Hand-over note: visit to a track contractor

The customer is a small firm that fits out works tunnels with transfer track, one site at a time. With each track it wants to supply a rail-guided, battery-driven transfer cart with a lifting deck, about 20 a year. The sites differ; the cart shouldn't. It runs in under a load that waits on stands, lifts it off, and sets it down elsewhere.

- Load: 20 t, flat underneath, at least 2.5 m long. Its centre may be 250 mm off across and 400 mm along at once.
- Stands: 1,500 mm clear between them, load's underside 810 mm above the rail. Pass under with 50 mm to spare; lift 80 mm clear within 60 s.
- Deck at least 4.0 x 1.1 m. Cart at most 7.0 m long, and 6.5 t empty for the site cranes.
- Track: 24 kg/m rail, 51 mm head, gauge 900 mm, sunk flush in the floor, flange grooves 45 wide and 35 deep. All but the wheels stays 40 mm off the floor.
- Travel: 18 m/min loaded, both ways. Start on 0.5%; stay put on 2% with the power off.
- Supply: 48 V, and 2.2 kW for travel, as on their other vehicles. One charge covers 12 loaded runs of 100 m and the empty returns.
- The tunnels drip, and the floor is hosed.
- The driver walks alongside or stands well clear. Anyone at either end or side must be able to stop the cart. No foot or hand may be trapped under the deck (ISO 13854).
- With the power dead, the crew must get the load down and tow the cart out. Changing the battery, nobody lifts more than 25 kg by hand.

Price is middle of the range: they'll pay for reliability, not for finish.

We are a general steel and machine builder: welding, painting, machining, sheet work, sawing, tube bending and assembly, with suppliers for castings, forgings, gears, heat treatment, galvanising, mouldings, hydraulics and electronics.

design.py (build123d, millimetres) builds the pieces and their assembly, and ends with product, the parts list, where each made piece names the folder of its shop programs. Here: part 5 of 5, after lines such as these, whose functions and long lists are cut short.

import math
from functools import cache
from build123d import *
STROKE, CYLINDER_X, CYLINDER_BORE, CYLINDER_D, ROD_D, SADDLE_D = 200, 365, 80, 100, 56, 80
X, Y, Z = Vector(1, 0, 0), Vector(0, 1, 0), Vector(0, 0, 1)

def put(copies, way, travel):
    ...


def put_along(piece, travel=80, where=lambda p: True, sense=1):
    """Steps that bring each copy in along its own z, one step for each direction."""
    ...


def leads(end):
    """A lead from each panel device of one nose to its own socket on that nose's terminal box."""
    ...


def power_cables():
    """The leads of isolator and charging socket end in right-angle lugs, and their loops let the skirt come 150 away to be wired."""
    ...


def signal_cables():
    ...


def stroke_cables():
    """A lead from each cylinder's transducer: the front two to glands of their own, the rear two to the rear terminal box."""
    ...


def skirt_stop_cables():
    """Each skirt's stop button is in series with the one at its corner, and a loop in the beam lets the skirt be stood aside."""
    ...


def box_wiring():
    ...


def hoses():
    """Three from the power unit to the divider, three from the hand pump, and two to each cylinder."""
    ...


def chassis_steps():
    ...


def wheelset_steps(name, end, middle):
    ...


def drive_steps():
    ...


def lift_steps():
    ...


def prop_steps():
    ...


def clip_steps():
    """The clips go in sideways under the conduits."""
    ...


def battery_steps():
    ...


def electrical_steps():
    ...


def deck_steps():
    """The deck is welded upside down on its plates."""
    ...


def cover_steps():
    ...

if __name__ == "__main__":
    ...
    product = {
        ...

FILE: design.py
        # 48 V, 160 A, isolated from the frame: cells > main fuse on the plus pole > isolator > main contactor > motor controller and pump contactor; 35 mm2 in the left conduit, the return by the pump's minus stud.
        #   An overload trips the isolator at 125 A, and is reset from outside; the fuse is for short circuits. Travel and lift never run together.
        #   Travel motor (55 A, 110 A peak): controller M1 and M2, orange pair. Pump motor (45 A): pump contactor.
        #   Charging socket (40 A, 35 mm2): the isolator's switched stud and the minus stud, so it is dead with the isolator off. Battery meter: control fuse and minus > terminal strip > front terminal box.
        # 24 V, 10 A: control fuse, ahead of the main contactor > converter > control board > safety relay, radio receiver and, by the terminal strip, all field devices.
        #   Brake (1.25 A), the valve's raise and lower coils (0.8 A each), pump contactor's coil, lamps and horn: one transistor output each > terminal strip > right conduit or terminal boxes.
        #   Encoder: right conduit > terminal strip > controller. Track switches: terminal boxes > terminal strip > the controller's two limit inputs, each of which bars one direction.
        #   Obstacle sensors, buttons, selector and stroke switches: terminal strip > the board's inputs. Each end's lower switch has its own, so a deck that hangs at one end stops the lift; the upper two are in series.
        #   Stroke transducers (30 mA each): the front two by the right conduit, the rear two by the rear terminal box > terminal strip > the board's four analogue inputs.
        #   Safety relay, two normally closed channels in series through: ten stop buttons, key switch, the pendant's stop and the charging socket's pilot (terminal boxes > terminal strip), the
        #   brake's release switch (four cores of the brake's cable), and the receiver's two stop relays (their own cable), which open on the remote's stop or on loss of link. Its contacts feed the
        #   main contactor's coil and the board's brake, valve and pump outputs, so a stop cuts both motors, applies the brake and centres the valve, and nothing drives with the brake released by hand.
        #   Selector, seven cores: one contact each for the board's local and radio inputs, and two volt-free ones that bridge the receiver's stop relays in local mode.
        # 5 V, 30 mA: the board's regulator > its microcontroller. The motor's fan is on its shaft.
        # Oil to raise, 6 L/min, 4 L a stroke: power unit > lowering valve's check > flow divider > counterbalance valve > piston. The divider's pistons share one rod, so each cylinder gets the
        #   same volume at any load and flow, and the pump sees their mean: 11.5 MPa with friction, of its 15. The oil's give leaves the heaviest corner 5 behind at most. The pump stops when the
        #   first transducer reads 199, or 3 s after the upper switches at the latest; no relief opens in a normal stroke. If two transducers differ by 10, or one reads under 0.5 V, the lift stops.
        #   To lower: 3 L/min > the divider's gallery > rod sides and all pilots. The four counterbalance valves are open by 2.9 MPa, loaded or not; the lowering valve holds the divider still
        #   until 3.5, and then meters its return, so all four come down together. A burst hose shuts the valves, and the deck moves only while both the pump and a coil are on.
        #   Each lowering levels the deck on its rests, by 2 s of run-on: a chamber whose corner is down draws from the tank, and one with oil to spare bleeds it at the divider's home stop.
        #   Lowering is hold-to-run with the horn sounding. It halts with 120 left under the deck (ISO 13854, foot and arm), and goes on only at a fresh press, after 2 s of warning.
        #   Without power, the hand pump feeds either line through the shuttle valves: 200 double strokes raise the deck fully, at 300 N on the lever with 20 t on it.
        "cables": [*power_cables(), *signal_cables(), *stroke_cables(), *skirt_stop_cables(), *box_wiring(), *leads(-1), *leads(1), *hoses()],
        # Each weldment is painted before anything is screwed or pushed on, and the guide screws are tightened last, with the deck on its props
        "order": [
            *chassis_steps(),
            *wheelset_steps("drive wheelset", 1, [{"put": ["Drive axle-1"]}, *put_along("Gear key", 40), put("Axle gear", X, 600)]),
            *wheelset_steps("idle wheelset", -1, [{"put": ["Idle axle-1"]}]),
            *clip_steps(), *drive_steps(), *lift_steps(), *prop_steps(), *battery_steps(), *electrical_steps(), *deck_steps(), *cover_steps(),
        ],
        "show": [
            {"move": {"drive axle": 360}, "seconds": 1.8}, {"move": {"lift": STROKE}, "seconds": 1.2},
            {"move": {"drive axle": 0}, "seconds": 1.8}, {"move": {"lift": 0}, "seconds": 1.2},
        ],
        "spec": {"grams": 5900000, "volts": 48, "watts": 2200},
    }
